**Background**

Children from three years old want to hammer, saw and bolt things together as they see adults do. Toy shops ask for a small toy workbench that can stand on the floor or a low table, with a working vise, pretend hand tools and parts to build with. Parents buy it as a mid-priced gift. Cost matters, but it has to last through several children.

**Goals**

- Tools for hitting, sawing, measuring and turning fasteners, each with its own place, where a child can take it out and put it back.
- At least 18 loose pieces, counting the tools. Every play fastener works with every other and in every play hole.
- A vise that takes work up to 25 mm thick. A 10 N push at the far end of its handle clamps with at least 40 N, and the vise holds when let go.
- One adult finishes the assembly at home with an ordinary screwdriver.

**Constraints**

- Volume: 10,000 a year, in lots of 1,000 to 3,000.
- Size, with tools stored and the vise fully open: at most 550 mm wide, 320 mm deep and 600 mm high.
- Working surface 250 to 350 mm above the floor.
- Mass with all parts: at most 2.5 kg.
- A child leaning with 200 N on the working surface, or pressing with 200 N into the storage for loose parts, does no damage.
- The tool storage carries 50 N. With the bench held still, its highest part takes a 100 N push.
- It stays upright on a 10 degree slope.
- Indoor use, with dropped tools and damp hands.
- Toy safety to EN 71: rounded edges, safe finishes, and glued parts that bear a 90 N pull.

**Design reasoning**

### What the child does to it

The hard cases are a 200 N lean on the top or into the tray, a 100 N push on the highest edge, and a child hauling on the vise handle. I take 50 N for that last one. Everything else is hand play, where fit matters more than strength.

### Wood or mouldings

The set needs over thirty different shapes. Moulds for all of them are hard to spread over 10,000 sets a year, while routers, saws and lathes change over cheaply between lots. I choose wood: plywood for wide or short-grained shapes, beech for sticks and threads, pine for the side frames and the light strips.

### A frame that doesn't sway

| Option | Result |
|---|---|
| Four loose legs, bolted at home | Every bolt needs play in its hole, so the bench sways both ways |
| Two glued side frames, joined at home | The glued corners have no play front to back; tray, front rail and back panel brace it sideways |

I take the second. Each frame is two 38 x 18 mm legs glued into the rebates of an 18 x 32 mm rail. The 400 x 252 x 12 mm worktop rests on the frames with its surface at 300 mm, is located by dowels and is screwed down into the legs. Between the rails it spans 334 mm. Across a row of three holes 210 mm of width is left, so 200 N gives 200 × 334/4 ÷ (210 × 12²/6) = 3.3 MPa, which is low for birch plywood and for poplar, good for 20 MPa and more.

The worktop overhangs the legs by 27 mm at the ends and 14 mm at the front. On the legs alone, 200 N at the extreme right edge would tip the bench with 200 × 27 = 5,400 N mm, against about 4,000 from its own weight. So each leg has a pine foot, 50 mm high, glued to its outer edge. The feet reach as far out as the worktop, and as far at the back as at the front, so one shape serves all four. With 200 N on the toe, 25 mm out, the glued joint sees 200 × 25 ÷ (15 × 46²/6) = 0.9 MPa across the grain, where pine bears about 2.

The tray hangs between the legs on four wooden bolts. Its 4 mm floor spans 184 mm. If a strip as wide as the span carries 200 N, the stress is 200 × 184/4 ÷ (184 × 4²/6) = 19 MPa; poplar plywood bears about 35 with its outer grain running front to back.

### One thread for everything

The frame's bolts are also play bolts, so the child's wrench helps to build the bench. All 11 bolts and 11 nuts share a 13 mm thread of 3.5 mm pitch. Its ridges are 2.3 mm wide at the root; a fine metal-style pitch would leave slivers that crumble in beech. The bolt's crest is 12.5 mm, so it has 1.5 mm of play in the 14 mm play holes. The shank is 42 mm long: leg 18, tray wall 9, nut 15. Heads are 25 mm hexagons with a 3 mm slot, so wrench and screwdriver both work.

Worktop, panel and strips share a 45 mm hole pitch. The front rail's holes are 61.6 mm apart, because its end holes take the leg bolts.

The strips are 9 mm thick. At 6 mm the long one would bear only about 23 N of bending by hand, and broken pine splinters; 9 mm gives 23 × (9/6)² = 52 N, an estimate still to be tested. This costs some reach: a bolt with a full nut takes three strips, not four, and with a nut between two strips the outer nut has only 9 mm of shank.

### The vise: screw or cam

A cam lever is quick. For 25 mm of travel, though, it needs 12.5 mm of eccentricity, and to hold at a friction as low as 0.3 its radius must be about 12.5/0.3 = 42 mm. An 84 mm disc beside a 30 mm jaw is clumsy, so I use a screw.

The 18 mm spindle has a 3.5 mm pitch and opens 28 mm in eight turns. Its lead angle is 3.9 degrees, far below wood's friction angle, so it holds. Two 8 mm rods keep the jaw from turning. They leave 27 mm beside the spindle, so a 25 mm strip can stand upright in the vise. On opening, a steel pin in the jaw rides in the spindle's groove and brings the jaw back. A stop on the inner end keeps the spindle captive.

The handle bar slides, so its longer arm is 48 to 70 mm. A 50 N pull at 70 mm is 3.5 N m, which puts 16 × 3,500/(π × 14³) = 6.5 MPa on the spindle's 14 mm neck, where beech bears 10 to 14 in shear. The 8 mm bar is loaded about as hard: where it leaves the hub it sees 50 × 53/(π × 8³/32) = 53 MPa, about half of what beech bears.

### Tools that park by gravity

Hooks on the back panel would use up its play holes and need careful hanging. A slotted shelf 77 mm above the worktop lets tools drop in from above. Flat tools and the hammer stand on the worktop; the screwdriver hangs by the bead on its handle.

### Pieces, materials and processes

| Pieces | Material | Process, and what it asks |
|---|---|---|
| Worktop, back panel, shelf | Poplar plywood, birch-faced where it isn't painted | Routed and drilled; slots with round ends |
| Tray walls and floor | Poplar plywood, birch-faced | Sawn, grooved, rebated; cuts half the wall deep |
| Wrench, saw, square's blade | Birch plywood | Routed; inside corners keep the cutter's radius |
| Legs, side rails, feet | Pine | Planed, sawn, the legs and rails drilled in jigs; grain lengthwise, in the feet upright |
| Front rail, posts, jaws, square's stock | Beech | Planed, sawn, drilled in jigs, the fixed jaw also threaded; grain lengthwise |
| Bolts, nuts, spindle | Beech | Hexagon and round stock, threaded on a lathe; coarse thread with play |
| Hub, balls, spindle stop, pegs, grips | Beech | Automatic lathe; plain round bores |
| Rods, bar, tool shafts | Beech | Cut from dowel; 8 and 12 mm are stock, 11 mm is run to order |
| Hammer head | Beech | Routed and bored |
| Strips | Pine | Ripped and gang drilled; one pitch |

Bought in: 18 countersunk wood screws (four 4.5 x 70, twelve 3 x 20, two 3.5 x 30), one 4 x 24 pin to ISO 2338 and four 6 x 25 fluted dowels. Paint stays off glue faces.

### Order of assembly

At the factory: glue the tray round its floor, the tools, the bolt heads, the posts into the shelf and the two side frames with their feet. Screw the fixed jaw to the right frame, slide in the moving jaw, run in the spindle with its hub and handle, then fit the pin and the stop.

At home: bolt the side frames to the tray and the front rail to the legs. Set the worktop on its dowels and screw it down. Screw posts and shelf to the back panel, then the panel to the legs and the worktop's edge.

### Check against the brief

| Target | Verdict |
|---|---|
| Tools, each with a place | Met: five |
| 18 loose pieces | Met: 21 |
| Fasteners interchange | Met: one thread, 14 mm play holes |
| Vise takes 25 mm | Met: 28 mm, less 0.5 mm of end play |
| 40 N clamp from 10 N | To be tested: 10 × 48/9.5 = 51 N at the far end with the bar centred and friction as high as 0.4, but work held beside the spindle makes the guide rods rub, which takes some of it; if under 40 N is left, the bar must grow |
| Vise holds when let go | Met: 3.9 degree lead, against a friction angle of 17 degrees at 0.3 |
| Ordinary screwdriver at home | Met, with cross tips of sizes 1 and 2; fingers and the toy wrench do the bolts |
| 550 x 320 x 600 mm | Met: 480 x 274 x 531 mm, over handle, bolt heads and saw |
| Surface at 250 to 350 mm | Met: 300 mm |
| 2.5 kg | To be tested: about 2.43 kg. In birch plywood and beech it would be 3.2 kg; poplar plywood of 0.48 g/cm³ for the worktop, back panel, shelf and tray and pine for the side frames, each about 30% lighter, save 2.56 × 0.3 = 0.77 kg. That leaves 0.07 kg for glue, paint and sealer, less than wood's density varies, so a set must be weighed; the lighter woods dent sooner, and their screws need testing |
| 200 N on top and in tray | Met by calculation; the feet reach as far out as the worktop, so a lean on its edge doesn't tip the bench |
| 50 N on tool storage | To be tested, above all at the shelf's front corners |
| 100 N on highest part | To be tested: an estimated 100 to 140 N on each of the most loaded panel screws |
| 10 degree slope | Met: the centre of gravity, about 250 mm up and 20 mm behind the middle, shifts 44 mm; the rear feet reach 132 mm |
| EN 71 | To be tested; 90 N puts 0.4 MPa on the smallest glued seat, a guide rod's. The edges of the square's blade and of the screwdriver's tip aren't rounded in the model yet and must be; the finishes need proof to EN 71-3 |
| Dropped tools, damp hands, several children | Not shown: bare wood needs a sealer, not yet specified, then drop, damp and wear tests |
| Cost | Not costed; parts and labour must be priced before release |

Weak spots still open:
- With the bar slid across, its short end clamps with only 27 N from a 10 N push; the leaflet must say to use the long one.
- The seated peg's interference is 0.18 mm, less than the scatter of peg and hole, so its grip will vary; trial lots must show whether the swell has to grow.
- An adult can snap a wooden bolt with the wrench, so the leaflet needs a tested tightening limit. The screwdriver's tip gives way at about 0.4 N m, so tightening is the wrench's job. Those 0.4 N m are only 30 N at the screwdriver handle's rim: its tip must get thicker and the slots wider.
- The hammer's 10 mm tenon sees 50 × 113/98 = 58 MPa when 50 N bends it from the grip, half of beech's strength. Blows come on top; if it breaks in trials, tenon and head must be thicker.
- A strip hangs on the front rail by one bolt only, since the pitches differ.

design.py (build123d, millimetres) builds the pieces and their assembly, and ends with product, the parts list, where each made piece names the folder of its shop programs. Its other words: bodies: what moves as one, the first standing still; joins: how the copies of a body hold; joints: a tree, each at 0 in the pose drawn; after: joints that move first; holds_by: the pair that keeps a setting, or hand, or load; lifted: off the floor for this move; stops: copies that meet at the end of a range; loops: pins that close a linkage; order: each copy with the way it comes from, and how far; show: about six seconds of the product at work; comes_out: pulls right out; beside: lies by the product; limbs: a latch, tab or flap that bends as part of its piece; carries: the load of its use; yearly: how many are made in a year; spec: the ratings, loads, sizes and flows of such a product.

FILE: design.py
"""Wooden toy workbench with a side vise, a tray, a tool shelf, five tools, strips, bolts, nuts and pegs."""
import math

from build123d import *


# Play of a glued seat or slot, of a board in its housing, and of what runs or must clear; edge radii
GLUE, FIT, RUN, EASE, ROUND = 0.1, 0.2, 0.5, 1, 2

# The play system: one hole, one hole pitch, one hexagon and one coarse thread
HOLE, HOLE_PITCH = 14, 45
HEX, HEX_H, HEX_CORNER, HEX_EDGE, SLOT_W, SLOT_DEEP = 25, 15, 1, 0.4, 3, 3
THREAD_D, LEAD, THREAD_H, THREAD_ANGLE, THREAD_FLAT = 13, 3.5, 1.25, 60, 1.2
CREST_D, CORE_D = THREAD_D - RUN, THREAD_D - 2 * THREAD_H
SHANK_L, TIP_CHAMFER, MOUTH_CHAMFER = 42, 1.5, 1.4
SHANK_IN = 9  # glued in the head at its full diameter
PEG_HEAD_D, PEG_HEAD_H, PEG_L, SLIT_W, SLIT_L = 24, 15, 32, 3, 31
PEG_D, SWELL_D, SWELL_AT, PEG_TIP_D = 13.8, 14.3, 28, 13  # the prongs swell past the hole's size and spring against it
STRIP_W, STRIP_T, STRIP_END, STRIP_CORNER = 25, 9, 19, 4

# Countersunk wood screws with heads of twice their diameter: diameter, length, pilot hole, clearance hole, countersink
TOP_SCREW = (4.5, 70, 3.2, 4.8, 11.5)
BACK_SCREW = (3, 20, 2.1, 3.2, 6.4)
JAW_SCREW = (3.5, 30, 2.5, 3.8, 7.4)

# Fluted dowels in the side rails, which locate the worktop
WOOD_DOWEL_D = 6  # diameter, and the drill's
WOOD_DOWEL_L = 25  # length
WOOD_DOWEL_FLUTES = 12  # glue flutes round the dowel (0: plain)
WOOD_DOWEL_FLUTE_R = 0.4  # radius of a flute, which is also its depth
WOOD_DOWEL_CHAMFER = 1  # chamfer at both ends
DOWEL_IN_TOP, DOWEL_HOLE_TOP, DOWEL_HOLE_RAIL, DOWEL_Y = 7.5, 8, 19, (-90, 90)

# Tray
TRAY_L, TRAY_W, TRAY_H, TRAY_Z, WALL_T, WALL_EDGE, TRAY_CORNER = 370, 202, 42, 92, 9, 1.5, 3
FLOOR_T, LIP, REBATE = 4, 4, WALL_T / 2  # the floor lies in a groove, on a lip
FLOOR_Z, TRAY_BOLT_Z = TRAY_Z + LIP + FLOOR_T, 116

# Legs, rails and worktop
LEG_W, LEG_T, LEG_H, LEG_X, LEG_EDGE = 38, 18, 288, 154, 1.5
LEG_Y, FACE_Y = (TRAY_W + LEG_T) / 2, TRAY_W / 2 + LEG_T
RAIL_H, RAIL_T, RAIL_Z, RAIL_HOLES, RAIL_CORNER = 30, 6, 270, 6, 3
SIDE_H = 32
SIDE_T, LEG_REBATE, LEG_HOLE, SCREW_BORE = 18, 6, CREST_D + RUN, 28
SIDE_X = LEG_X + (LEG_W + SIDE_T) / 2 - LEG_REBATE
WIDTH, TOP_W, TOP_T, TOP_CORNER, TOP_HOLES_Y, TOP_SCREW_X = 400, 252, 12, 12, -22, 166
TOP_Z = LEG_H + TOP_T

# Feet, glued to the legs' outer edges; they reach as far out as the worktop
FOOT_H, FOOT_TOE, FOOT_TOP = 50, 8, 5
FOOT_L, FOOT_W = WIDTH / 2 - LEG_X - LEG_W / 2, TOP_W - FACE_Y - TRAY_W / 2
FOOT_Y = (TRAY_W + FOOT_W) / 2

# Back panel and tool shelf
PANEL_T, PANEL_SIDE_Z, PANEL_CROWN_Z, PANEL_HOLES_Z = 6, 440, 487, 429
PANEL_Z, LEG_SCREW_Z, EDGE_SCREW_X, SHELF_SCREW_X = 240, (252, 272), (40, 120), 180
SHELF_W, SHELF_T, SHELF_Z, TOOL_SLOT_W = 54, 9, 377, 7
SHELF_Y = FACE_Y - SHELF_W / 2
SQUARE_X, DRIVER_X, WRENCH_X, SAW_X, HAMMER_X = -164, -110, -35, 36, 129
TOOL_SLOTS = ((SQUARE_X, 36), (WRENCH_X, 30), (SAW_X, 38))
DRIVER_HOLE, HAMMER_HOLE = 23, 26  # the one holds the bead, the other passes the grip
POST_X, POST_W, POST_T = 77, 36, 9
HOUSING, HAMMER_LEAD_IN = 3, 4
POST_H = SHELF_Z - SHELF_T + HOUSING - TOP_Z

# Vise
JAW_L, JAW_H, FIXED_T, MOVING_T, JAW_EDGE, JAW_CORNER = 112, 30, 20, 12, 1.5, 2
VISE_Y, SPINDLE_UP = TOP_HOLES_Y, 13
VISE_X, VISE_Z = SIDE_X + SIDE_T / 2 + FIXED_T, LEG_H - SIDE_H + SPINDLE_UP
HUB_D, HUB_L, BAR_AT, BAR_D, BAR_HOLE, BALL_D, BALL_SPAN, BAR_ANGLE = 34, 35, 20, 8, 9, 20, 96, 15
OPENING, GUIDE_D, GUIDE_L, GUIDE_IN, GUIDE_AT, JAW_SCREW_AT = 28, 8, 70, 9, 40, 22
SPINDLE_D, NECK_D, RELIEF, TENON_L, STOP_D, STOP_L, BALL_IN = 18, 14, 6, 29, 26, 12, 12
PIN_D, PIN_L, PIN_HOLE = 4, 24, 3.9  # ISO 2338 pin in the moving jaw, which rides in the spindle's groove
PIN_AT, GROOVE_W = (NECK_D + RUN + PIN_D) / 2, PIN_D + 2 * RUN
THREAD_L = SIDE_T + FIXED_T + OPENING  # the stop on its end meets the rail at full opening
GAP = LEAD * (360 + BAR_ANGLE) / 360
BAR_L = BALL_SPAN + 2 * BALL_IN - BALL_D
BALL_SEAT = HUB_D / 2 + math.sqrt(BALL_D**2 - BAR_HOLE**2) / 2

# Tools; outlines are corners (x, y, radius)
BLADE_T, STOCK_T, SAW_T, HANDLE_T, WRENCH_T, WRENCH_GAP = 4, 12, 6, 15, 6, HEX + 1
RULE_L, RULE_W, RULE_ZERO, RULE_MM, TICKS, TICK_DEEP, TICK_ANGLE = 156, 29, 3, 150, (2.5, 3.5, 5), 0.4, 60
STOCK_L, STOCK_W, STOCK_LAP = 100, 28, 20
WRENCH_HALF = ((12.5, 0, 11.5), (8.6, 91, 18), (30.5, 116, 20), (28, 139, 22), (WRENCH_GAP / 2, 150, 1.5), (WRENCH_GAP / 2, 132, 2))
WRENCH_THROAT = WRENCH_HALF[-1][1] - WRENCH_GAP / 2 * math.tan(math.radians(30))
SAW_W, SAW_TEETH, TOOTH_PITCH, TOOTH_DEEP, FIRST_TOOTH, TOOTH_STEP = 43, 18, 7, 2.6, (26.5, 17), 0.7
SAW_L, SAW_LAP = 169, 12
SAW_HANDLE = ((2.5, 0, 3), (41, 0, 3), (45, 14, 25), (69.5, 42, 30), (69, 74, 20), (28, 74, 45), (-9, 36, 42))
SAW_GRIP, SAW_GRIP_AT, SAW_GRIP_ANGLE = (27, 15), (33.5, 38), 46
HAMMER_HEAD = ((10, 0, 2), (18, 10, 13), (41, 6, 1.6), (25, 27, 38), (-14, 33.5, 70), (-39, 24.5, 2), (-39, 6.5, 2), (-18, 10, 13), (-10, 0, 2))
HAMMER_T, HAMMER_NECK, HAMMER_SHAFT_D, GRIP_D, GRIP_TOP_D, GRIP_TOP, GRIP_ROUND = 15, 148, 12, 24, 21, 62, 7
HAMMER_TENON_D, HAMMER_TENON_L, GRIP_IN = 10, 20, 40
GRIP_NOSE_D, GRIP_L = 14, 70  # the grip's cone steers it up through the shelf
DRIVER_D, DRIVER_L, DRIVER_NECK_D, BEAD_D, BEAD_H = 27, 85, 20, 25, 6
DRIVER_SHAFT_D, DRIVER_OUT, DRIVER_TIP, DRIVER_FLATS = 11, 67, 2.2, 30
DRIVER_IN = 30

LOW = (Align.CENTER, Align.CENTER, Align.MIN)
HIGH = (Align.CENTER, Align.CENTER, Align.MAX)


def outline(*corners):
    """A face through corners (x, y, radius)."""
    with BuildSketch() as sketch:
        with BuildLine():
            FilletPolyline(*[c[:2] for c in corners], radius=[c[2] for c in corners], close=True)
        make_face()
    return sketch.sketch


def ease(radius):
    """Rounds the edges of both flat sides."""
    fillet(faces().filter_by(Axis.Z).edges(), radius)


def screw_holes(screw, depth):
    CounterSinkHole(screw[3] / 2, screw[4] / 2, depth, counter_sink_angle=90)


def sunk(screw):
    """How far the head lies under the face."""
    return screw[4] / 2 - screw[0]


def pilot_depth(screw, through):
    return screw[1] + sunk(screw) - through + 1


def cut_thread(floor_d, mouth_d, start, end):
    """Cuts a right-hand groove about z in whole turns, from the height start on +x until it is past end."""
    half = THREAD_FLAT / 2 + abs(mouth_d - floor_d) / 2 * math.tan(math.radians(THREAD_ANGLE / 2))
    with BuildPart() as turn:
        with BuildLine() as helix:
            Helix(LEAD, LEAD, floor_d / 2)
        with BuildSketch(Plane.XZ):
            Polygon((floor_d / 2, -THREAD_FLAT / 2), (mouth_d / 2, -half), (mouth_d / 2, half), (floor_d / 2, THREAD_FLAT / 2), align=None)
        sweep(path=helix.line, is_frenet=True)
    for k in range(math.ceil((end + half - start) / LEAD)):
        add(Pos(0, 0, start + k * LEAD) * turn.part, mode=Mode.SUBTRACT)


def male_thread(d, start, end):
    cut_thread(d - RUN - 2 * THREAD_H, d - RUN + 0.4, start, end)


def female_thread(d, low, high):
    """A through hole with a lead-in at both ends, and its thread."""
    core = d - 2 * THREAD_H
    with Locations(Pos(0, 0, high), Pos(0, 0, low) * Rot(180, 0, 0)):
        CounterSinkHole(core / 2, core / 2 + MOUTH_CHAMFER, counter_sink_angle=90)
    cut_thread(d, core - 0.4, (math.floor(low / LEAD) - 0.5) * LEAD, high)


# The bench

def make_worktop():
    with BuildPart() as top:
        with BuildSketch(), Locations((0, FACE_Y - TOP_W / 2)):
            RectangleRounded(WIDTH, TOP_W, TOP_CORNER)
        extrude(amount=TOP_T)
        ease(ROUND)
        with Locations((0, TOP_HOLES_Y, TOP_T)), GridLocations(HOLE_PITCH, HOLE_PITCH, 5, 3):
            CounterSinkHole(HOLE / 2, (HOLE + EASE) / 2, counter_sink_angle=90)
        with Locations((0, 0, TOP_T)), GridLocations(2 * TOP_SCREW_X, 2 * LEG_Y, 2, 2):
            screw_holes(TOP_SCREW, TOP_T)
        with Locations(*[(x, y) for x in (-SIDE_X, SIDE_X) for y in DOWEL_Y]):
            Hole(WOOD_DOWEL_D / 2, DOWEL_HOLE_TOP)
        with Locations(*[Plane.XZ.offset(-FACE_Y) * Pos(side * x, TOP_T / 2) for side in (-1, 1) for x in EDGE_SCREW_X]):
            Hole(BACK_SCREW[2] / 2, pilot_depth(BACK_SCREW, PANEL_T))  # for the back panel
    return top.part


def leg(bolts, screws):
    with BuildPart() as post:
        with BuildSketch():
            RectangleRounded(LEG_W, LEG_T, LEG_EDGE)
        extrude(amount=LEG_H)
        for heights, d in ((bolts, LEG_HOLE), (screws, BACK_SCREW[2])):
            for z in heights:
                with Locations(Plane.XZ * Pos(0, z)):
                    Hole(d / 2, LEG_T)
        with Locations((TOP_SCREW_X - LEG_X, 0, LEG_H)):
            Hole(TOP_SCREW[2] / 2, pilot_depth(TOP_SCREW, TOP_T))
            Hole(TOP_SCREW[3] / 2, SCREW_BORE)  # the screw passes the rail's bolt freely and bites in the solid wood below
    return post.part


def make_front_leg():
    return leg((TRAY_BOLT_Z, RAIL_Z), ())


def make_rear_leg():
    return leg((TRAY_BOLT_Z,), LEG_SCREW_Z)


def make_foot():
    """x runs outward from the leg, y up."""
    with BuildPart() as foot:
        with BuildSketch():
            add(outline((0, 0, ROUND), (FOOT_L, 0, ROUND), (FOOT_L, FOOT_TOE, ROUND), (FOOT_TOP, FOOT_H, ROUND), (0, FOOT_H, ROUND)))
        extrude(amount=FOOT_W / 2, both=True)
        ease(EASE)
    return foot.part


def drilled_strip(length, width, thickness, corner, pitch, holes):
    with BuildPart() as strip:
        with BuildSketch():
            RectangleRounded(length, width, corner)
        extrude(amount=thickness)
        ease(EASE)
        with GridLocations(pitch, 0, holes, 1):
            Hole(HOLE / 2)
    return strip.part


def make_front_rail():
    return drilled_strip(TRAY_L, RAIL_H, RAIL_T, RAIL_CORNER, 2 * LEG_X / (RAIL_HOLES - 1), RAIL_HOLES)


def make_side_rail():
    """Its inner face lies toward -x, and keeps the front rail's nut from turning."""
    with BuildPart() as rail:
        with BuildSketch(Plane.XZ):
            RectangleRounded(SIDE_T, SIDE_H, EASE, align=(Align.CENTER, Align.MAX))
        extrude(amount=FACE_Y - RUN, both=True)
        with Locations((-SIDE_T / 2, 0)), GridLocations(0, 2 * LEG_Y, 1, 2):  # the legs are glued in these rebates
            Box(2 * LEG_REBATE, LEG_T, SIDE_H, align=HIGH, mode=Mode.SUBTRACT)
        with Locations(*[(0, y) for y in DOWEL_Y]):
            Hole(WOOD_DOWEL_D / 2, DOWEL_HOLE_RAIL)
    return rail.part


def make_vise_rail():
    with BuildPart() as rail:
        add(make_side_rail())
        with Locations(Location((-SIDE_T / 2, VISE_Y, SPINDLE_UP - SIDE_H), (0, -90, 0))):
            Hole((SPINDLE_D + RUN) / 2)
            with GridLocations(0, 2 * GUIDE_AT, 1, 2):
                Hole(GUIDE_D / 2 + RUN)
            with GridLocations(0, 2 * JAW_SCREW_AT, 1, 2):
                screw_holes(JAW_SCREW, SIDE_T)
    return rail.part


def tray_wall(length):
    """The inner face lies up, with the floor's groove near its lower edge."""
    with BuildPart() as wall:
        with BuildSketch(Plane.YZ):
            RectangleRounded(TRAY_H, WALL_T, WALL_EDGE, align=Align.MIN)
        extrude(amount=length / 2, both=True)
        with Locations((0, LIP + (FLOOR_T + FIT) / 2, WALL_T)):
            Box(length, FLOOR_T + FIT, REBATE, align=HIGH, mode=Mode.SUBTRACT)
    return wall.part


def make_tray_end():
    return tray_wall(TRAY_W - 2 * (WALL_T - REBATE))


def make_tray_side():
    with BuildPart() as wall:
        add(tray_wall(TRAY_L))
        with BuildSketch(Plane.XZ):
            RectangleRounded(TRAY_L, 2 * WALL_T, TRAY_CORNER, align=(Align.CENTER, Align.MIN))
        extrude(amount=-TRAY_H, mode=Mode.INTERSECT)
        with Locations((0, TRAY_H / 2, WALL_T)), GridLocations(TRAY_L - WALL_T, 0, 2, 1):
            Box(WALL_T, TRAY_H, REBATE, align=HIGH, mode=Mode.SUBTRACT)
        with Locations((0, TRAY_BOLT_Z - TRAY_Z)), GridLocations(2 * LEG_X, 0, 2, 1):
            Hole(HOLE / 2)
    return wall.part


def make_tray_floor():
    inset = 2 * (WALL_T - REBATE + RUN)
    with BuildPart() as floor:
        Box(TRAY_L - inset, TRAY_W - inset, FLOOR_T, align=LOW)
    return floor.part


PANEL_SCREWS = [(side * x, z) for x, z in ((POST_X, TOP_Z + POST_H / 2), (SHELF_SCREW_X, SHELF_Z - SHELF_T / 2), *[(LEG_X, z) for z in LEG_SCREW_Z],
                                           *[(x, TOP_Z - TOP_T / 2) for x in EDGE_SCREW_X]) for side in (-1, 1)]


def make_back_panel():
    """Its y is the height above the floor; the back lies up."""
    x = WIDTH / 2
    with BuildPart() as panel:
        with BuildSketch():
            with BuildLine():
                Polyline((-x, PANEL_SIDE_Z), (-x, PANEL_Z), (x, PANEL_Z), (x, PANEL_SIDE_Z))
                ThreePointArc((x, PANEL_SIDE_Z), (0, PANEL_CROWN_Z), (-x, PANEL_SIDE_Z))
            make_face()
            fillet(vertices(), RAIL_CORNER)
        extrude(amount=PANEL_T)
        ease(EASE)
        with Locations((0, PANEL_HOLES_Z)), GridLocations(HOLE_PITCH, HOLE_PITCH, 5, 2):
            Hole(HOLE / 2)
        with Locations(*[(x, z, PANEL_T) for x, z in PANEL_SCREWS]):
            screw_holes(BACK_SCREW, PANEL_T)
    return panel.part


def make_shelf():
    with BuildPart() as shelf:
        with BuildSketch():
            RectangleRounded(WIDTH, SHELF_W, ROUND)
        extrude(amount=SHELF_T)
        ease(EASE)
        with BuildSketch():
            for x, length in TOOL_SLOTS:
                with Locations((x, 0)):
                    SlotOverall(length, TOOL_SLOT_W)
            for x, d in ((DRIVER_X, DRIVER_HOLE), (HAMMER_X, HAMMER_HOLE)):
                with Locations((x, 0)):
                    Circle(d / 2)
        extrude(amount=SHELF_T, mode=Mode.SUBTRACT)
        fillet(faces().sort_by(Axis.Z)[0].inner_wires().sort_by(Axis.X)[-1].edges(), HAMMER_LEAD_IN)
        with BuildSketch(), Locations((0, SHELF_W / 2)), GridLocations(2 * POST_X, 0, 2, 1):  # housings for the posts
            RectangleRounded(POST_T + FIT, 2 * (POST_W + FIT), ROUND)
        extrude(amount=HOUSING, mode=Mode.SUBTRACT)
        with Locations(Plane.XZ.offset(-SHELF_W / 2) * Pos(0, SHELF_T / 2)), GridLocations(2 * SHELF_SCREW_X, 0, 2, 1):
            Hole(BACK_SCREW[2] / 2, pilot_depth(BACK_SCREW, PANEL_T))
    return shelf.part


def make_shelf_post():
    with BuildPart() as post:
        with BuildSketch():
            RectangleRounded(POST_T, POST_W, ROUND, align=(Align.CENTER, Align.MAX))
        extrude(amount=POST_H)
        with Locations(Plane.XZ * Pos(0, POST_H / 2)):
            Hole(BACK_SCREW[2] / 2, pilot_depth(BACK_SCREW, PANEL_T))
    return post.part


# The vise: z is the spindle's axis, outward, from the gripping face

def jaw(thickness):
    with BuildPart() as block:
        with BuildSketch(), Locations((0, JAW_H / 2 - SPINDLE_UP)):
            RectangleRounded(JAW_L, JAW_H, JAW_CORNER)
        extrude(amount=thickness)
        ease(JAW_EDGE)
    return block.part


def make_fixed_jaw():
    with BuildPart() as block:
        add(jaw(-FIXED_T))
        female_thread(SPINDLE_D, -FIXED_T, 0)
        with GridLocations(2 * GUIDE_AT, 0, 2, 1):
            Hole((GUIDE_D + RUN) / 2)
        with Locations((0, 0, -FIXED_T)), GridLocations(2 * JAW_SCREW_AT, 0, 2, 1):
            Hole(JAW_SCREW[2] / 2, pilot_depth(JAW_SCREW, SIDE_T))
    return block.part


def make_moving_jaw():
    with BuildPart() as block:
        add(jaw(MOVING_T))
        Hole((SPINDLE_D + RUN) / 2)
        with Locations(Plane.XZ.offset(SPINDLE_UP) * Pos(PIN_AT, MOVING_T / 2)):
            Hole(PIN_HOLE / 2, PIN_L + 1)
        with GridLocations(2 * GUIDE_AT, 0, 2, 1):
            Hole((GUIDE_D + GLUE) / 2, GUIDE_IN)
    return block.part


def make_guide_rod():
    with BuildPart() as rod:
        Cylinder(GUIDE_D / 2, GUIDE_L, align=HIGH)
        chamfer(edges().sort_by(Axis.Z)[0], EASE)
    return rod.part


def make_spindle():
    """From the inner end: the stop's seat, thread, relief, a collar that pushes the jaw open by its pin, groove, journal and tenon."""
    with BuildPart() as spindle:
        with Locations((0, 0, -THREAD_L)):
            Cylinder((SPINDLE_D - RUN) / 2, THREAD_L - RELIEF, align=LOW)
        chamfer(edges().sort_by(Axis.Z)[0], (SPINDLE_D - RUN - NECK_D) / 2)
        male_thread(SPINDLE_D, -math.ceil(THREAD_L / LEAD + 1) * LEAD, -RELIEF)
        with Locations((0, 0, -THREAD_L - STOP_L)):
            Cylinder(NECK_D / 2, STOP_L + THREAD_L + MOVING_T, align=LOW)
        land = (MOVING_T - GROOVE_W) / 2
        Cylinder(SPINDLE_D / 2, land, align=LOW)
        with Locations((0, 0, MOVING_T - land)):
            Cylinder(SPINDLE_D / 2, land + TENON_L, align=LOW)
        with Locations(Plane.YZ * Pos(0, MOVING_T + BAR_AT)):
            Hole(BAR_HOLE / 2, HUB_D)  # the hub is glued on before either meets the jaw, and the bar through both is its cross pin
    return spindle.part


def make_spindle_stop():
    with BuildPart() as stop:
        Cylinder(STOP_D / 2, STOP_L, align=HIGH)
        ease(EASE)
        Hole((NECK_D + GLUE) / 2)
    return stop.part


def make_hub():
    with BuildPart() as hub:
        Cylinder(HUB_D / 2, HUB_L, align=LOW)
        ease(EASE)
        Hole((SPINDLE_D + GLUE) / 2, TENON_L)  # the tenon bottoms, which sets the end play of the jaw
        with Locations(Plane.YZ * Pos(0, BAR_AT)):
            Hole(BAR_HOLE / 2, HUB_D)
    return hub.part


def make_handle_bar():
    with BuildPart() as bar:
        Cylinder(BAR_D / 2, BAR_L)
    return bar.part


def make_ball():
    with BuildPart() as ball:
        Sphere(BALL_D / 2)
        with Locations((0, 0, BALL_D / 2)):
            Hole((BAR_D + GLUE) / 2, BALL_IN)
    return ball.part


# Bolts, nuts, pegs and strips: z runs from under the head toward the tip

def hexagon(height):
    with BuildPart() as blank:
        with BuildSketch():
            RegularPolygon(HEX / 2, 6, major_radius=False)
            fillet(vertices(), HEX_CORNER)
        extrude(amount=height)
        ease(HEX_EDGE)
    return blank.part


def make_bolt_head():
    with BuildPart() as head:
        add(hexagon(-HEX_H))
        Hole((CREST_D + GLUE) / 2, SHANK_IN + RUN)
        with Locations((0, 0, -HEX_H)):
            Box(SLOT_W, HEX, SLOT_DEEP, align=LOW, mode=Mode.SUBTRACT)
    return head.part

def make_bolt_shank():
    with BuildPart() as shank:
        with Locations((0, 0, SHANK_L)):
            Cylinder(CREST_D / 2, SHANK_L + SHANK_IN, align=HIGH)
        chamfer(edges().sort_by(Axis.Z)[-1], TIP_CHAMFER)
        male_thread(THREAD_D, -LEAD, SHANK_L)
    return shank.part


def make_nut():
    with BuildPart() as nut:
        add(hexagon(HEX_H))
        female_thread(THREAD_D, 0, HEX_H)
    return nut.part


def peg_blank():
    with BuildPart() as peg:
        with BuildSketch(Plane.XZ):
            add(outline((0, -PEG_HEAD_H, 0), (PEG_HEAD_D / 2, -PEG_HEAD_H, EASE), (PEG_HEAD_D / 2, 0, EASE), (PEG_D / 2, 0, 0),
                        (SWELL_D / 2, SWELL_AT, 0), (PEG_TIP_D / 2, PEG_L, EASE), (0, PEG_L, 0)))
        revolve()
    return peg.part


def make_peg():
    with BuildPart() as peg:
        add(peg_blank())
        with BuildSketch(Plane.XY.offset(EASE)):  # the swell is oval, so that the edges of the slit don't bind
            Circle(PEG_HEAD_D / 2)
            SlotOverall(SWELL_D + GLUE, PEG_D, rotation=90, mode=Mode.SUBTRACT)
        extrude(amount=PEG_L, mode=Mode.SUBTRACT)
        with Locations((0, 0, PEG_L)):
            Box(SWELL_D, SLIT_W, SLIT_L, align=HIGH, mode=Mode.SUBTRACT)
    return peg.part


def play_strip(holes):
    return drilled_strip((holes - 1) * HOLE_PITCH + 2 * STRIP_END, STRIP_W, STRIP_T, STRIP_CORNER, HOLE_PITCH, holes)


def make_long_strip():
    return play_strip(5)


def make_short_strip():
    return play_strip(4)


# The tools

def tick_length(mm):
    return TICKS[(mm % 5 == 0) + (mm % 10 == 0)]

def make_square_blade():
    half = TICK_DEEP * math.tan(math.radians(TICK_ANGLE / 2))
    with BuildPart() as blade:
        with BuildSketch():
            RectangleRounded(RULE_W, RULE_L, ROUND, align=Align.MIN)
        extrude(amount=BLADE_T / 2, both=True)
        for length in TICKS:
            with BuildSketch(Plane.YZ), Locations(*[(RULE_ZERO + mm, BLADE_T / 2) for mm in range(RULE_MM + 1) if tick_length(mm) == length]):
                Polygon((-half, 0), (0, -TICK_DEEP), (half, 0), align=None)
            extrude(amount=length, mode=Mode.SUBTRACT)
    return blade.part


def make_square_stock():
    with BuildPart() as stock:
        with BuildSketch():
            RectangleRounded(STOCK_L, STOCK_W, ROUND, align=(Align.MIN, Align.MAX))
        extrude(amount=STOCK_T / 2, both=True)
        ease(EASE)
        Box(2 * STOCK_LAP, 2 * STOCK_W, BLADE_T + GLUE, mode=Mode.SUBTRACT)
    return stock.part


def make_wrench():
    with BuildPart() as wrench:
        with BuildSketch():
            add(outline(*WRENCH_HALF, (0, WRENCH_THROAT, ROUND), *[(-x, y, r) for x, y, r in WRENCH_HALF[::-1]]))
        extrude(amount=WRENCH_T / 2, both=True)
        ease(EASE)
    return wrench.part


def make_saw_blade():
    x, y = FIRST_TOOTH
    teeth = [(x + k / 2 * TOOTH_STEP - k % 2 * TOOTH_DEEP, y + k / 2 * TOOTH_PITCH, ROUND) for k in range(2 * SAW_TEETH)]
    with BuildPart() as blade:
        with BuildSketch():
            add(outline((0, 0, 3), (x - 9, 0, 6), *teeth, (SAW_W, teeth[-1][1] + TOOTH_PITCH / 2, ROUND), (SAW_W, SAW_L, ROUND), (0, SAW_L, ROUND)))
        extrude(amount=SAW_T / 2, both=True)
        ease(EASE)
    return blade.part


def make_saw_handle():
    with BuildPart() as handle:
        with BuildSketch():
            add(outline(*SAW_HANDLE))
            with Locations(SAW_GRIP_AT):
                Ellipse(*SAW_GRIP, rotation=SAW_GRIP_ANGLE, mode=Mode.SUBTRACT)
        extrude(amount=HANDLE_T / 2, both=True)
        ease(ROUND)
        Box(4 * SAW_W, 2 * SAW_LAP, SAW_T + GLUE, mode=Mode.SUBTRACT)
    return handle.part


def make_hammer_head():
    with BuildPart() as head:
        with BuildSketch():
            add(outline(*HAMMER_HEAD))
        extrude(amount=HAMMER_T / 2, both=True)
        ease(EASE)
        with Locations(Plane.XZ):
            Hole((HAMMER_TENON_D + GLUE) / 2, HAMMER_TENON_L + 1)
    return head.part


def make_hammer_shaft():
    with BuildPart() as shaft:
        Cylinder(HAMMER_SHAFT_D / 2, HAMMER_NECK - GRIP_L + GRIP_IN, align=HIGH)
        Cylinder(HAMMER_TENON_D / 2, HAMMER_TENON_L, align=LOW)
        chamfer(edges().sort_by(Axis.Z)[-1], EASE)
    return shaft.part


def make_hammer_grip():
    with BuildPart() as grip:
        with BuildSketch(Plane.XZ):
            add(outline((0, 0, 0), (GRIP_D / 2, 0, GRIP_ROUND), (GRIP_D / 2, GRIP_TOP / 2, 300), (GRIP_TOP_D / 2, GRIP_TOP, GRIP_ROUND),
                        (GRIP_NOSE_D / 2, GRIP_L, 0), (0, GRIP_L, 0)))
        revolve()
        with Locations((0, 0, GRIP_L)):
            Hole((HAMMER_SHAFT_D + GLUE) / 2, GRIP_IN)
    return grip.part


def make_driver_handle():
    """z runs from the bead down the shaft."""
    bead, neck, belly = BEAD_D / 2, DRIVER_NECK_D / 2, DRIVER_D / 2
    with BuildPart() as handle:
        with BuildSketch(Plane.XZ):
            add(outline((0, 0, 0), (0, -DRIVER_L, 0), (belly, -DRIVER_L, belly - 1), (belly, -0.6 * DRIVER_L, 250),
                        (neck, -1.4 * BEAD_H, 3), (bead, -0.8 * BEAD_H, 3), (bead, 0, 2.5)))
        revolve()
        Hole((DRIVER_SHAFT_D + GLUE) / 2, DRIVER_IN)
    return handle.part


def make_driver_shaft():
    r = DRIVER_SHAFT_D / 2
    with BuildPart() as shaft:
        with Locations((0, 0, DRIVER_OUT)):
            Cylinder(r, DRIVER_IN + DRIVER_OUT, align=HIGH)
        with BuildSketch(Plane.YZ):
            Polygon((DRIVER_TIP / 2, DRIVER_OUT), (r, DRIVER_OUT - DRIVER_FLATS), (r, DRIVER_OUT), align=None)
            mirror(about=Plane.YZ)
        extrude(amount=r, both=True, mode=Mode.SUBTRACT)
    return shaft.part


# Bought parts

def make_wood_screw(screw):
    """Countersunk wood screw with a cross recess."""
    d, length = screw[:2]
    with BuildPart() as body:
        with BuildSketch(Plane.XZ):
            Polygon((0, 0), (0, -length), (d / 2, 1.2 * d - length), (d / 2, -d / 2), (d, 0), align=None)
        revolve()
        with BuildSketch():
            Rectangle(1.1 * d, d / 4)
            Rectangle(d / 4, 1.1 * d)
        extrude(amount=-d / 3, mode=Mode.SUBTRACT)
    return body.part


def make_jaw_pin():
    with BuildPart() as pin:
        Cylinder(PIN_D / 2, PIN_L, align=LOW)
        chamfer(edges().filter_by(GeomType.CIRCLE), PIN_D / 10)
    return pin.part


def make_wood_dowel_dowel():
    with BuildPart() as dowel:
        with BuildSketch():
            Circle(WOOD_DOWEL_D / 2)
            for k in range(WOOD_DOWEL_FLUTES):
                a = 2 * math.pi * (k + 0.5) / WOOD_DOWEL_FLUTES
                with Locations((WOOD_DOWEL_D / 2 * math.cos(a), WOOD_DOWEL_D / 2 * math.sin(a))):
                    Circle(WOOD_DOWEL_FLUTE_R, mode=Mode.SUBTRACT)
        extrude(amount=WOOD_DOWEL_L / 2, both=True)
        with BuildPart(mode=Mode.INTERSECT):  # a wider rod whose chamfers trim the ends
            Cylinder(WOOD_DOWEL_D / 2 + 1, WOOD_DOWEL_L)
            chamfer(edges().filter_by(GeomType.CIRCLE), WOOD_DOWEL_CHAMFER + 1)
    return dowel.part


# Places

def slope(rise, run):
    return math.degrees(math.atan2(rise, run))


def sin(degrees):
    return math.sin(math.radians(degrees))


def tan(degrees):
    return math.tan(math.radians(degrees))


def lying(x, y, level, heading, spin, head=HEX, edge=HEX_EDGE, tilt=slope((HEX - CREST_D) / 2, SHANK_L - TIP_CHAMFER + HEX_EDGE)):
    """A bolt or peg that lies on the edge of its head and on its tip."""
    return Pos(x, y, level + (head / 2 - edge) * sin(90 - tilt) + edge * (1 - sin(tilt))) * Rot(0, 0, heading + 90) * Rot(90 + tilt, 0, spin)


def screwed(z, taken_up=0):
    """The place of a nut or screw that has run along its thread to z; doing it up takes up the play on one flank."""
    return Pos(0, 0, z) * Rot(0, 0, 360 * (z - taken_up) / LEAD)


UPRIGHT = Rot(90, 0, 0)
FLANK_PLAY = THREAD_FLAT - LEAD / 2 + (THREAD_H + RUN / 2) * tan(THREAD_ANGLE / 2)
VISE = Plane.YZ.offset(VISE_X).location * Pos(VISE_Y, VISE_Z)
JAW, SPINDLE = VISE * Pos(0, 0, GAP), VISE * screwed(GAP)
BAR = SPINDLE * Pos(BALL_SEAT - BALL_SPAN / 2, 0, MOVING_T + BAR_AT) * Rot(0, 90, 0)

# The frame's bolts: where each bears, what it clamps, and how its head and its nut are turned
BOLTS = [(Pos(x * LEG_X, y * FACE_Y, TRAY_BOLT_Z) * Rot(y * 90, 0, 0), LEG_T + WALL_T, *spins)
         for x, y, *spins in ((-1, -1, -7, 0), (1, -1, 52, 0), (-1, 1, 0, 0), (1, 1, 0, -15))]
BOLTS += [(Pos(x * LEG_X, -FACE_Y - RAIL_T, RAIL_Z) * Rot(-90, 0, 0), LEG_T + RAIL_T, spin, 30) for x, spin in ((-1, -45), (1, 88))]
HEADS = [place * Rot(0, 0, spin) for place, _, spin, _ in BOLTS]
NUTS = [place * Pos(0, 0, grip) * Rot(0, 0, spin) for place, grip, _, spin in BOLTS]
SHANKS = [nut * screwed(-grip, -FLANK_PLAY) for nut, (_, grip, *_) in zip(NUTS, BOLTS)]

# The square and the hammer lean on the shelf, the screwdriver on the square
SQUARE_LEAN, DRIVER_LEAN, HAMMER_LEAN, RISE = 12, 6, 5.5, SHELF_Z - TOP_Z
SQUARE = Pos(SQUARE_X - RULE_W / 2, SHELF_Y + (TOOL_SLOT_W - BLADE_T) / 2 - RISE * tan(SQUARE_LEAN), TOP_Z + BLADE_T / 2 * sin(SQUARE_LEAN)) * Rot(90 - SQUARE_LEAN, 0, 0)
DRIVER = Pos(DRIVER_X, SHELF_Y - 2, SHELF_Z + 1.1) * Rot(180 + DRIVER_LEAN, 2, 0)
WRENCH = Pos(WRENCH_X, SHELF_Y, TOP_Z) * UPRIGHT
SAW = Pos(SAW_X - 16, SHELF_Y, TOP_Z) * UPRIGHT
HAMMER_SHIFT = (HAMMER_HOLE - HAMMER_SHAFT_D) / 2
HAMMER = Pos(HAMMER_X + HAMMER_SHIFT - RISE * tan(HAMMER_LEAN), SHELF_Y, TOP_Z + (GRIP_D / 2 - GRIP_ROUND) * sin(HAMMER_LEAN)) * Rot(0, HAMMER_LEAN, 0)

# Loose parts on the worktop, in the tray and on the floor
PEG = Pos(0, TOP_HOLES_Y, TOP_Z + STRIP_T) * Rot(180, 0, 0)
TRAY_PEGS = [lying(x, -29, FLOOR_Z, 46, spin, PEG_HEAD_D, EASE, slope((PEG_HEAD_D - SWELL_D) / 2, SWELL_AT + EASE)) for x, spin in ((-3, 90), (28, 60))]
TRAY_GREEN, TRAY_PINK, TRAY_NUT = lying(-76, -28, FLOOR_Z, 50, 60), lying(-35, -35, FLOOR_Z, 50, -60), Pos(-44, 42, FLOOR_Z) * Rot(0, 0, 15)
FLOOR_WHITE, FLOOR_GREEN = lying(83, -264, 0, 42, -60), lying(74, -205, 0, 216, -60, tilt=0)
NUT_TURNS = 10  # from the head to the green nut
STACK_TILT = slope(HEX_H, 3 * HOLE_PITCH + STRIP_END - HEX / 2)
STACK = Pos(4, -175, 2 * (STRIP_T + HEX_H) * sin(90 - STACK_TILT) + (HEX / 2 - HEX_EDGE) * sin(STACK_TILT)) * Rot(0, 0, 38) * Rot(0, -STACK_TILT, 0) * Rot(180, 0, 90)
STACK_NUTS = [STACK * screwed(z, FLANK_PLAY) for z in (STRIP_T, 2 * STRIP_T + HEX_H)]

if __name__ == "__main__":
    head, shank, nut = make_bolt_head(), make_bolt_shank(), make_nut()
    foot, front_leg, rear_leg, tray_side, tray_end, post = make_foot(), make_front_leg(), make_rear_leg(), make_tray_side(), make_tray_end(), make_shelf_post()
    peg, short_strip, rod, ball, dowel = make_peg(), make_short_strip(), make_guide_rod(), make_ball(), make_wood_dowel_dowel()
    top_screw, back_screw, jaw_screw = map(make_wood_screw, (TOP_SCREW, BACK_SCREW, JAW_SCREW))

    assembly = Compound(children=[
        Pos(0, 0, LEG_H) * make_worktop(),  # Worktop-1
        *[Pos(side * LEG_X, -LEG_Y) * Rot(0, 0, 90 - side * 90) * front_leg for side in (-1, 1)],  # Front leg
        *[Pos(side * LEG_X, LEG_Y) * Rot(0, 0, 90 - side * 90) * rear_leg for side in (-1, 1)],  # Rear leg
        *[Pos(side * (LEG_X + LEG_W / 2), y) * Rot(0, 0, 90 - side * 90) * UPRIGHT * foot for side in (-1, 1) for y in (-FOOT_Y, FOOT_Y)],  # Foot
        Pos(0, -FACE_Y, RAIL_Z) * UPRIGHT * make_front_rail(),  # Front rail-1
        Pos(-SIDE_X, 0, LEG_H) * Rot(0, 0, 180) * make_side_rail(),  # Side rail-1
        Pos(SIDE_X, 0, LEG_H) * make_vise_rail(),  # Vise rail-1
        *[Pos(x, y, LEG_H + DOWEL_IN_TOP - WOOD_DOWEL_L / 2) * dowel for x in (-SIDE_X, SIDE_X) for y in DOWEL_Y],  # Dowel
        *[Pos(x, y, TOP_Z - sunk(TOP_SCREW)) * top_screw for y in (-LEG_Y, LEG_Y) for x in (-TOP_SCREW_X, TOP_SCREW_X)],  # Top screw
        *[Rot(0, 0, turn) * Pos(0, TRAY_W / 2, TRAY_Z) * UPRIGHT * tray_side for turn in (180, 0)],  # Tray side
        *[Rot(0, 0, turn) * Pos(0, TRAY_L / 2, TRAY_Z) * UPRIGHT * tray_end for turn in (90, -90)],  # Tray end
        Pos(0, 0, TRAY_Z + LIP) * make_tray_floor(),  # Tray floor-1
        *[place * head for place in HEADS[:4]],  # Natural head
        *[place * head for place in (*HEADS[4:], FLOOR_WHITE)],  # White head
        *[place * shank for place in (*SHANKS, STACK, FLOOR_WHITE, FLOOR_GREEN, TRAY_GREEN, TRAY_PINK)],  # Bolt shank
        *[place * nut for place in NUTS],  # Natural nut
        Pos(0, FACE_Y) * Rot(90, 180, 0) * make_back_panel(),  # Back panel-1
        Pos(0, SHELF_Y, SHELF_Z - SHELF_T) * make_shelf(),  # Shelf-1
        *[Pos(x, FACE_Y, TOP_Z) * post for x in (-POST_X, POST_X)],  # Shelf post
        *[Pos(x, FACE_Y + PANEL_T - sunk(BACK_SCREW), z) * Rot(-90, 0, 0) * back_screw for x, z in PANEL_SCREWS],  # Back screw
        VISE * make_fixed_jaw(),  # Fixed jaw-1
        *[VISE * Pos(x, 0, sunk(JAW_SCREW) - FIXED_T - SIDE_T) * Rot(180, 0, 0) * jaw_screw for x in (-JAW_SCREW_AT, JAW_SCREW_AT)],  # Jaw screw
        JAW * make_moving_jaw(),  # Moving jaw-1
        JAW * Pos(PIN_AT, -SPINDLE_UP, MOVING_T / 2) * Rot(-90, 0, 0) * make_jaw_pin(),  # Jaw pin-1
        *[JAW * Pos(x, 0, GUIDE_IN) * rod for x in (-GUIDE_AT, GUIDE_AT)],  # Guide rod
        SPINDLE * make_spindle(),  # Spindle-1
        SPINDLE * Pos(0, 0, -THREAD_L) * make_spindle_stop(),  # Spindle stop-1
        SPINDLE * Pos(0, 0, MOVING_T) * make_hub(),  # Hub-1
        BAR * make_handle_bar(),  # Handle bar-1
        *[BAR * Rot(turn, 0, 0) * Pos(0, 0, -BALL_SPAN / 2) * ball for turn in (0, 180)],  # Ball
        SQUARE * make_square_blade(),  # Square blade-1
        SQUARE * Pos(RULE_W - STOCK_LAP, RULE_L) * make_square_stock(),  # Square stock-1
        DRIVER * make_driver_handle(),  # Driver handle-1
        DRIVER * make_driver_shaft(),  # Driver shaft-1
        WRENCH * make_wrench(),  # Wrench-1
        SAW * make_saw_blade(),  # Saw blade-1
        SAW * Pos(0, SAW_L - SAW_LAP) * make_saw_handle(),  # Saw handle-1
        HAMMER * make_hammer_grip(),  # Hammer grip-1
        HAMMER * Pos(0, 0, HAMMER_NECK) * make_hammer_shaft(),  # Hammer shaft-1
        HAMMER * Pos(0, 0, HAMMER_NECK) * UPRIGHT * make_hammer_head(),  # Hammer head-1
        Pos(0, TOP_HOLES_Y, TOP_Z) * Rot(0, 0, -2) * Pos(-2 * HOLE_PITCH, 0) * make_long_strip(),  # Long strip-1
        *[place * peg for place in (PEG, *TRAY_PEGS)],  # Peg
        *[place * head for place in (FLOOR_GREEN, TRAY_GREEN)],  # Green head
        *[place * head for place in (STACK, TRAY_PINK)],  # Pink head
        *[place * nut for place in (FLOOR_GREEN * screwed(NUT_TURNS * LEAD), TRAY_NUT)],  # Green nut
        *[place * nut for place in STACK_NUTS],  # Pink nut
        Pos(131, -212) * Rot(0, 0, 10) * nut,  # White nut-1
        *[STACK * Rot(0, 0, turn - 90) * Pos(-1.5 * HOLE_PITCH, 0, z) * short_strip for z, turn in ((0, 2), (STRIP_T + HEX_H, 0))],  # Short strip
    ])

BLUE, GREEN, PINK, WHITE = "#6e9cb6 paint", "#9cc79c paint", "#e59bc8 paint", "#f6f6f4 paint"
UP, DOWN, LEFT, RIGHT, FRONT, BACK = [0, 0, 1], [0, 0, -1], [-1, 0, 0], [1, 0, 0], [0, -1, 0], [0, 1, 0]


def made(material, finish, *names, **more):
    return {name: {"folder": name.lower().replace(" ", "_"), "material": material, "finish": finish, **more} for name in names}


def copies(name, *numbers):
    return [f"{name}-{n}" for n in numbers]


def put(names, way, travel, **more):
    return {"put": [names] if isinstance(names, str) else names, "from": way, "travel": travel, **more}


def group(name, first, *steps):
    return {"group": name, "steps": [{"put": [first]}, *steps]}


def axis(place, sign=1):
    return list(place.z_axis.direction * sign)


def screw_on(name, place, travel, sign=1):
    return put(name, axis(place, sign), travel, lead=LEAD, at=list(place.position))


def bolt(head, shank, place, *steps):
    return group(shank, head, put(shank, axis(place), SHANK_IN + 2), *steps)


def lift(name, place, way, travel):
    return {"name": name, "type": "slide", "on": "frame", "moves": name, "at": list(place.position), "axis": way, "range": [0, travel], "loose": True}


def unscrew(name, place, sign):
    return {"name": name, "type": "screw", "on": "frame", "moves": name, "at": list(place.position), "axis": axis(place, sign),
            "pitch": LEAD, "range": [0, 360 * math.ceil(HEX_H / LEAD)], "comes_out": True}


BOLT_HEADS = copies("Natural head", 1, 2, 3, 4) + copies("White head", 1, 2) + ["Pink head-1", "White head-3", "Green head-1", "Green head-2", "Pink head-2"]
LOOSE = {"green bolt": (["Green head-2", "Bolt shank-10"], TRAY_GREEN), "pink bolt": (["Pink head-2", "Bolt shank-11"], TRAY_PINK),
         "green nut": (["Green nut-2"], TRAY_NUT), "second peg": (["Peg-2"], TRAY_PEGS[0]), "third peg": (["Peg-3"], TRAY_PEGS[1]),
         "bolted strips": (["Pink head-1", "Bolt shank-7", "Pink nut-1", "Pink nut-2", "Short strip-1", "Short strip-2"], STACK)}
SQUEEZED = {"front prong": 0.4, "rear prong": 0.4}  # degrees, as the peg's swell passes a hole
CLOSED, OPEN = -360 * GAP / LEAD, 360 * (OPENING - GAP) / LEAD

product = {
    "name": "Wooden toy workbench",
    "yearly": 10000,

    "pieces": {
        # Worktop, tray, back panel and shelf are poplar plywood of 0.48 g/cm3, birch-faced where it isn't painted; the tools are birch plywood of 0.68
        **made("plywood", "birch plywood", "Worktop", "Tray side", "Tray end", "Tray floor", "Square blade", "Wrench", "Saw blade"),
        **made("plywood", BLUE, "Back panel", "Saw handle"),
        **made("plywood", WHITE, "Shelf"),
        **made("pine", "pine", "Long strip", "Short strip", "Side rail", "Vise rail"),
        **made("pine", BLUE, "Front leg", "Rear leg", "Foot"),
        **made("beech", "beech", "Fixed jaw", "Moving jaw", "Guide rod", "Spindle", "Spindle stop", "Handle bar",
               "Bolt shank", "Peg", "Driver shaft", "Hammer head", "Hammer shaft"),
        **made("beech", BLUE, "Hub", "Hammer grip"),
        **made("beech", GREEN, "Front rail", "Ball", "Square stock", "Driver handle"),
        **made("beech", WHITE, "Shelf post"),
        **made("beech", "beech", "Natural head", "Natural nut"),
        **{f"{colour} {kind}": {"folder": f"painted_{kind}", "material": "beech", "finish": finish}
           for kind in ("head", "nut") for colour, finish in (("White", WHITE), ("Green", GREEN), ("Pink", PINK))},
        **{name: {"bought": f"WOOD {screw[0]}x{screw[1]}", "finish": "zinc steel"}
           for name, screw in (("Top screw", TOP_SCREW), ("Back screw", BACK_SCREW), ("Jaw screw", JAW_SCREW))},
        "Jaw pin": {"bought": f"ISO2338 {PIN_D}x{PIN_L}", "finish": "stainless steel"},
        "Dowel": {"bought": "wood dowel 6 x 25, beech, fluted", "material": "beech", "finish": "beech", "grams": 0.47},
    },
    "bodies": {
        "frame": ["Worktop-1"],
        **{f"bolt {n}": [BOLT_HEADS[n - 1], f"Bolt shank-{n}"] for n in range(1, 7)},
        **{f"tray nut {n}": [f"Natural nut-{n}"] for n in range(1, 5)},
        "running nut": ["Green nut-1"],
        "jaw": ["Moving jaw-1", "Jaw pin-1", "Guide rod-1", "Guide rod-2"],
        "spindle": ["Spindle-1", "Hub-1", "Spindle stop-1"],
        "bar": ["Handle bar-1", "Ball-1", "Ball-2"],
        "saw": ["Saw blade-1", "Saw handle-1"],
        "wrench": ["Wrench-1"],
        "screwdriver": ["Driver handle-1", "Driver shaft-1"],
        "peg": ["Peg-1"],
        **{name: parts for name, (parts, _) in LOOSE.items()},
    },

    "joins": [
        *[[side, end, "glue"] for side in copies("Tray side", 1, 2) for end in copies("Tray end", 1, 2)],
        *[["Tray floor-1", wall, "glue"] for wall in copies("Tray side", 1, 2) + copies("Tray end", 1, 2)],
        *[[rail, part, "glue"] for rail, n in (("Side rail-1", 1), ("Vise rail-1", 2))
          for part in (f"Front leg-{n}", f"Rear leg-{n}", *copies("Dowel", 2 * n - 1, 2 * n))],
        *[[f"Foot-{n}", post, "glue"] for n, post in enumerate(("Front leg-1", "Rear leg-1", "Front leg-2", "Rear leg-2"), 1)],
        *[[post, "Shelf-1", "glue"] for post in copies("Shelf post", 1, 2)],
        *[[head, f"Bolt shank-{n}", "glue"] for n, head in enumerate(BOLT_HEADS, 1)],
        *[[rod, "Moving jaw-1", "glue"] for rod in copies("Guide rod", 1, 2)], ["Jaw pin-1", "Moving jaw-1", "press"],
        *[[ball, "Handle bar-1", "glue"] for ball in copies("Ball", 1, 2)],
        ["Hub-1", "Spindle-1", "glue"], ["Spindle stop-1", "Spindle-1", "glue"],
        ["Square blade-1", "Square stock-1", "glue"], ["Driver shaft-1", "Driver handle-1", "glue"], ["Saw blade-1", "Saw handle-1", "glue"],
        ["Hammer shaft-1", "Hammer head-1", "glue"], ["Hammer shaft-1", "Hammer grip-1", "glue"],
        ["Square blade-1", "Worktop-1", "rests"], ["Square blade-1", "Shelf-1", "rests"],
        ["Hammer grip-1", "Worktop-1", "rests"],  # its shaft also leans on the rim of its hole in the shelf
        ["Long strip-1", "Worktop-1", "rests"],  # it can also swing about its peg
    ],
    "joints": [
        {"name": "jaw", "type": "slide", "on": "frame", "moves": "jaw", "at": list(SPINDLE.position), "axis": RIGHT, "range": [-GAP, OPENING - GAP]},
        {"name": "spindle", "type": "screw", "on": "frame", "moves": "spindle", "at": list(SPINDLE.position), "axis": RIGHT, "pitch": LEAD, "range": [CLOSED, OPEN]},
        {"name": "bar", "type": "slide", "on": "spindle", "moves": "bar", "at": list(BAR.position), "axis": axis(BAR),
         "range": [0, BALL_SPAN - 2 * BALL_SEAT], "holds_by": "hand"},  # it also spins freely in its hole
        {"name": "running nut", "type": "screw", "on": "frame", "moves": "running nut", "at": list(FLOOR_GREEN.position), "axis": axis(FLOOR_GREEN),
         "pitch": LEAD, "range": [-360 * NUT_TURNS, 360 * (SHANK_L / LEAD - NUT_TURNS)], "comes_out": True, "lifted": True},
        *[unscrew(f"bolt {n}", place, -1) for n, place in enumerate(HEADS, 1)],
        *[unscrew(f"tray nut {n}", place, 1) for n, place in enumerate(NUTS[:4], 1)],
        lift("saw", SAW, UP, 90), lift("wrench", WRENCH, UP, 90),
        lift("screwdriver", DRIVER, axis(DRIVER, -1), 80),
        {"name": "peg", "type": "slide", "on": "frame", "moves": "peg", "at": list(PEG.position), "axis": UP, "range": [0, 40],
         "comes_out": True, "after": SQUEEZED, "holds_by": ["Peg-1", "Worktop-1"]},
        *[lift(name, place, UP, 50) for name, (_, place) in LOOSE.items()],
    ],
    "limbs": [{"name": name, "of": "Peg-1", "box": [[-HOLE, min(0, side * HOLE), PEG_L - SLIT_L + RUN], [HOLE, max(0, side * HOLE), PEG_L + 1]],
               "at": list((PEG * Pos(0, side * (SLIT_W + PEG_D) / 4, PEG_L - SLIT_L)).position), "axis": [side, 0, 0], "range": [0, angle]}
              for side, (name, angle) in zip((1, -1), SQUEEZED.items())],
    "loops": [{"between": ["spindle", "jaw"], "at": list(SPINDLE.position), "axis": RIGHT}],  # on reversing, the jaw lags by its end play
    "stops": [
        {"joint": "spindle", "at": CLOSED, "between": ["Moving jaw-1", "Fixed jaw-1"]},
        {"joint": "spindle", "at": OPEN, "between": ["Spindle stop-1", "Vise rail-1"]},
        {"joint": "running nut", "at": -360 * NUT_TURNS, "between": ["Green nut-1", "Green head-1"]},
        *[{"joint": f"bolt {n}", "at": 0, "between": [BOLT_HEADS[n - 1], seat]}
          for n, seat in enumerate(copies("Front leg", 1, 2) + copies("Rear leg", 1, 2) + copies("Front rail", 1, 1), 1)],
        *[{"joint": f"tray nut {n}", "at": 0, "between": [f"Natural nut-{n}", seat]} for n, seat in enumerate(copies("Tray side", 1, 1, 2, 2), 1)],
        {"joint": "peg", "at": 0, "between": ["Peg-1", "Long strip-1"]},
        {"joint": "bar", "at": 0, "between": ["Ball-2", "Hub-1"]},
        {"joint": "bar", "at": BALL_SPAN - 2 * BALL_SEAT, "between": ["Ball-1", "Hub-1"]},
    ],
    "beside": ["White head-3", "Bolt shank-8", "White nut-1", "Green head-1", "Bolt shank-9", "Green nut-1"],
    "order": [
        {"put": ["Tray side-1"]}, put(copies("Tray end", 1, 2), BACK, 20), put("Tray floor-1", BACK, TRAY_W), put("Tray side-2", BACK, 20),
        group("left side", "Side rail-1", put(["Front leg-1", "Rear leg-1"], RIGHT, 15), put(copies("Foot", 1, 2), LEFT, 20), put(copies("Dowel", 1, 2), UP, 25)),
        group("right side", "Vise rail-1", put(["Front leg-2", "Rear leg-2"], LEFT, 15), put(copies("Foot", 3, 4), RIGHT, 20), put(copies("Dowel", 3, 4), UP, 25),
              put("Fixed jaw-1", RIGHT, 20), put(copies("Jaw screw", 1, 2), LEFT, 35),
              group("jaw", "Moving jaw-1", put(copies("Guide rod", 1, 2), LEFT, 15)), put("@jaw", RIGHT, 70),
              group("spindle", "Spindle-1", put("Hub-1", RIGHT, 35), put("Handle bar-1", axis(BAR, -1), 60), put("Ball-1", axis(BAR, -1), 20), put("Ball-2", axis(BAR), 20)),
              screw_on("@spindle", SPINDLE, 27 * LEAD), put("Jaw pin-1", DOWN, 30), put("Spindle stop-1", LEFT, 20)),
        put("@left side", LEFT, 60), put("@right side", RIGHT, 60), put("Front rail-1", FRONT, 30),
        *[step for n, (head, place) in enumerate(zip(BOLT_HEADS, SHANKS), 1) for step in (
            put(f"Natural nut-{n}", UP, 40), bolt(head, f"Bolt shank-{n}", place), screw_on(f"@Bolt shank-{n}", place, 13 * LEAD, -1))],
        put("Worktop-1", UP, 30), put(copies("Top screw", 1, 2, 3, 4), UP, 75),
        group("shelf", "Shelf-1", put(copies("Shelf post", 1, 2), DOWN, 15)),
        group("back", "Back panel-1", put("@shelf", FRONT, 20), put(copies("Back screw", 1, 2, 3, 4), BACK, 25)),
        put("@back", BACK, 70), put(copies("Back screw", *range(5, 13)), BACK, 25),
        group("square", "Square blade-1", put("Square stock-1", RIGHT, 25)),
        put("@square", UP, 90, turn={"at": [0, SHELF_Y - 30, SHELF_Z - SHELF_T / 2], "axis": RIGHT, "angle": SQUARE_LEAN}),
        group("screwdriver", "Driver handle-1", put("Driver shaft-1", axis(DRIVER), 35)), put("@screwdriver", axis(DRIVER, -1), 80),
        put("Wrench-1", UP, 90),
        group("saw", "Saw blade-1", put("Saw handle-1", UP, 20)), put("@saw", UP, 90),
        group("hammer", "Hammer shaft-1", put("Hammer head-1", axis(HAMMER), 25), put("Hammer grip-1", axis(HAMMER, -1), 45)),
        {"put": ["@hammer"], "path": [[RUN - HAMMER_SHIFT, 0, 0], axis(HAMMER, 90)]},
        put("Long strip-1", UP, 20), put("Peg-1", UP, 40),
        bolt("Green head-2", "Bolt shank-10", TRAY_GREEN), put("@Bolt shank-10", UP, 50),
        bolt("Pink head-2", "Bolt shank-11", TRAY_PINK), put("@Bolt shank-11", UP, 50),
        put(["Green nut-2", "Peg-2", "Peg-3"], UP, 50),
        bolt("White head-3", "Bolt shank-8", FLOOR_WHITE), put("@Bolt shank-8", UP, 40), put("White nut-1", UP, 40),
        bolt("Green head-1", "Bolt shank-9", FLOOR_GREEN, screw_on("Green nut-1", FLOOR_GREEN, 3 * LEAD)), put("@Bolt shank-9", UP, 40),
        bolt("Pink head-1", "Bolt shank-7", STACK, put("Short strip-1", axis(STACK), 45), screw_on("Pink nut-1", STACK, 11 * LEAD),
             put("Short strip-2", axis(STACK), 25), screw_on("Pink nut-2", STACK, 5 * LEAD)), put("@Bolt shank-7", UP, 60),
    ],
    "show": [
        {"move": {"spindle": 1800, **SQUEEZED}, "seconds": 2.5},
        {"move": {"saw": 80, "wrench": 85, "screwdriver": 75, "peg": 35}, "seconds": 1},
        {"move": {"saw": 0, "wrench": 0, "screwdriver": 0, "peg": 0}, "seconds": 1},
        {"move": {"spindle": 0, **dict.fromkeys(SQUEEZED, 0)}, "seconds": 2},
    ],
    "carries": [{"on": ["Worktop-1"], "newtons": 200}, {"on": ["Tray floor-1"], "newtons": 200}],
    "spec": {"work": [{"drive": "spindle", "by": "finger", "out": "jaw", "travel": OPENING, "newtons": 50}],
             "loads": [{"joint": "spindle", "newton_metres": 3.5}, {"on": "Ball-1", "newtons": 50, "way": DOWN}, {"on": "Shelf-1", "newtons": 50, "way": DOWN},
                       {"on": "Back panel-1", "newtons": 100, "way": BACK, "at": [0, FACE_Y, PANEL_CROWN_Z - 5]}]},
}
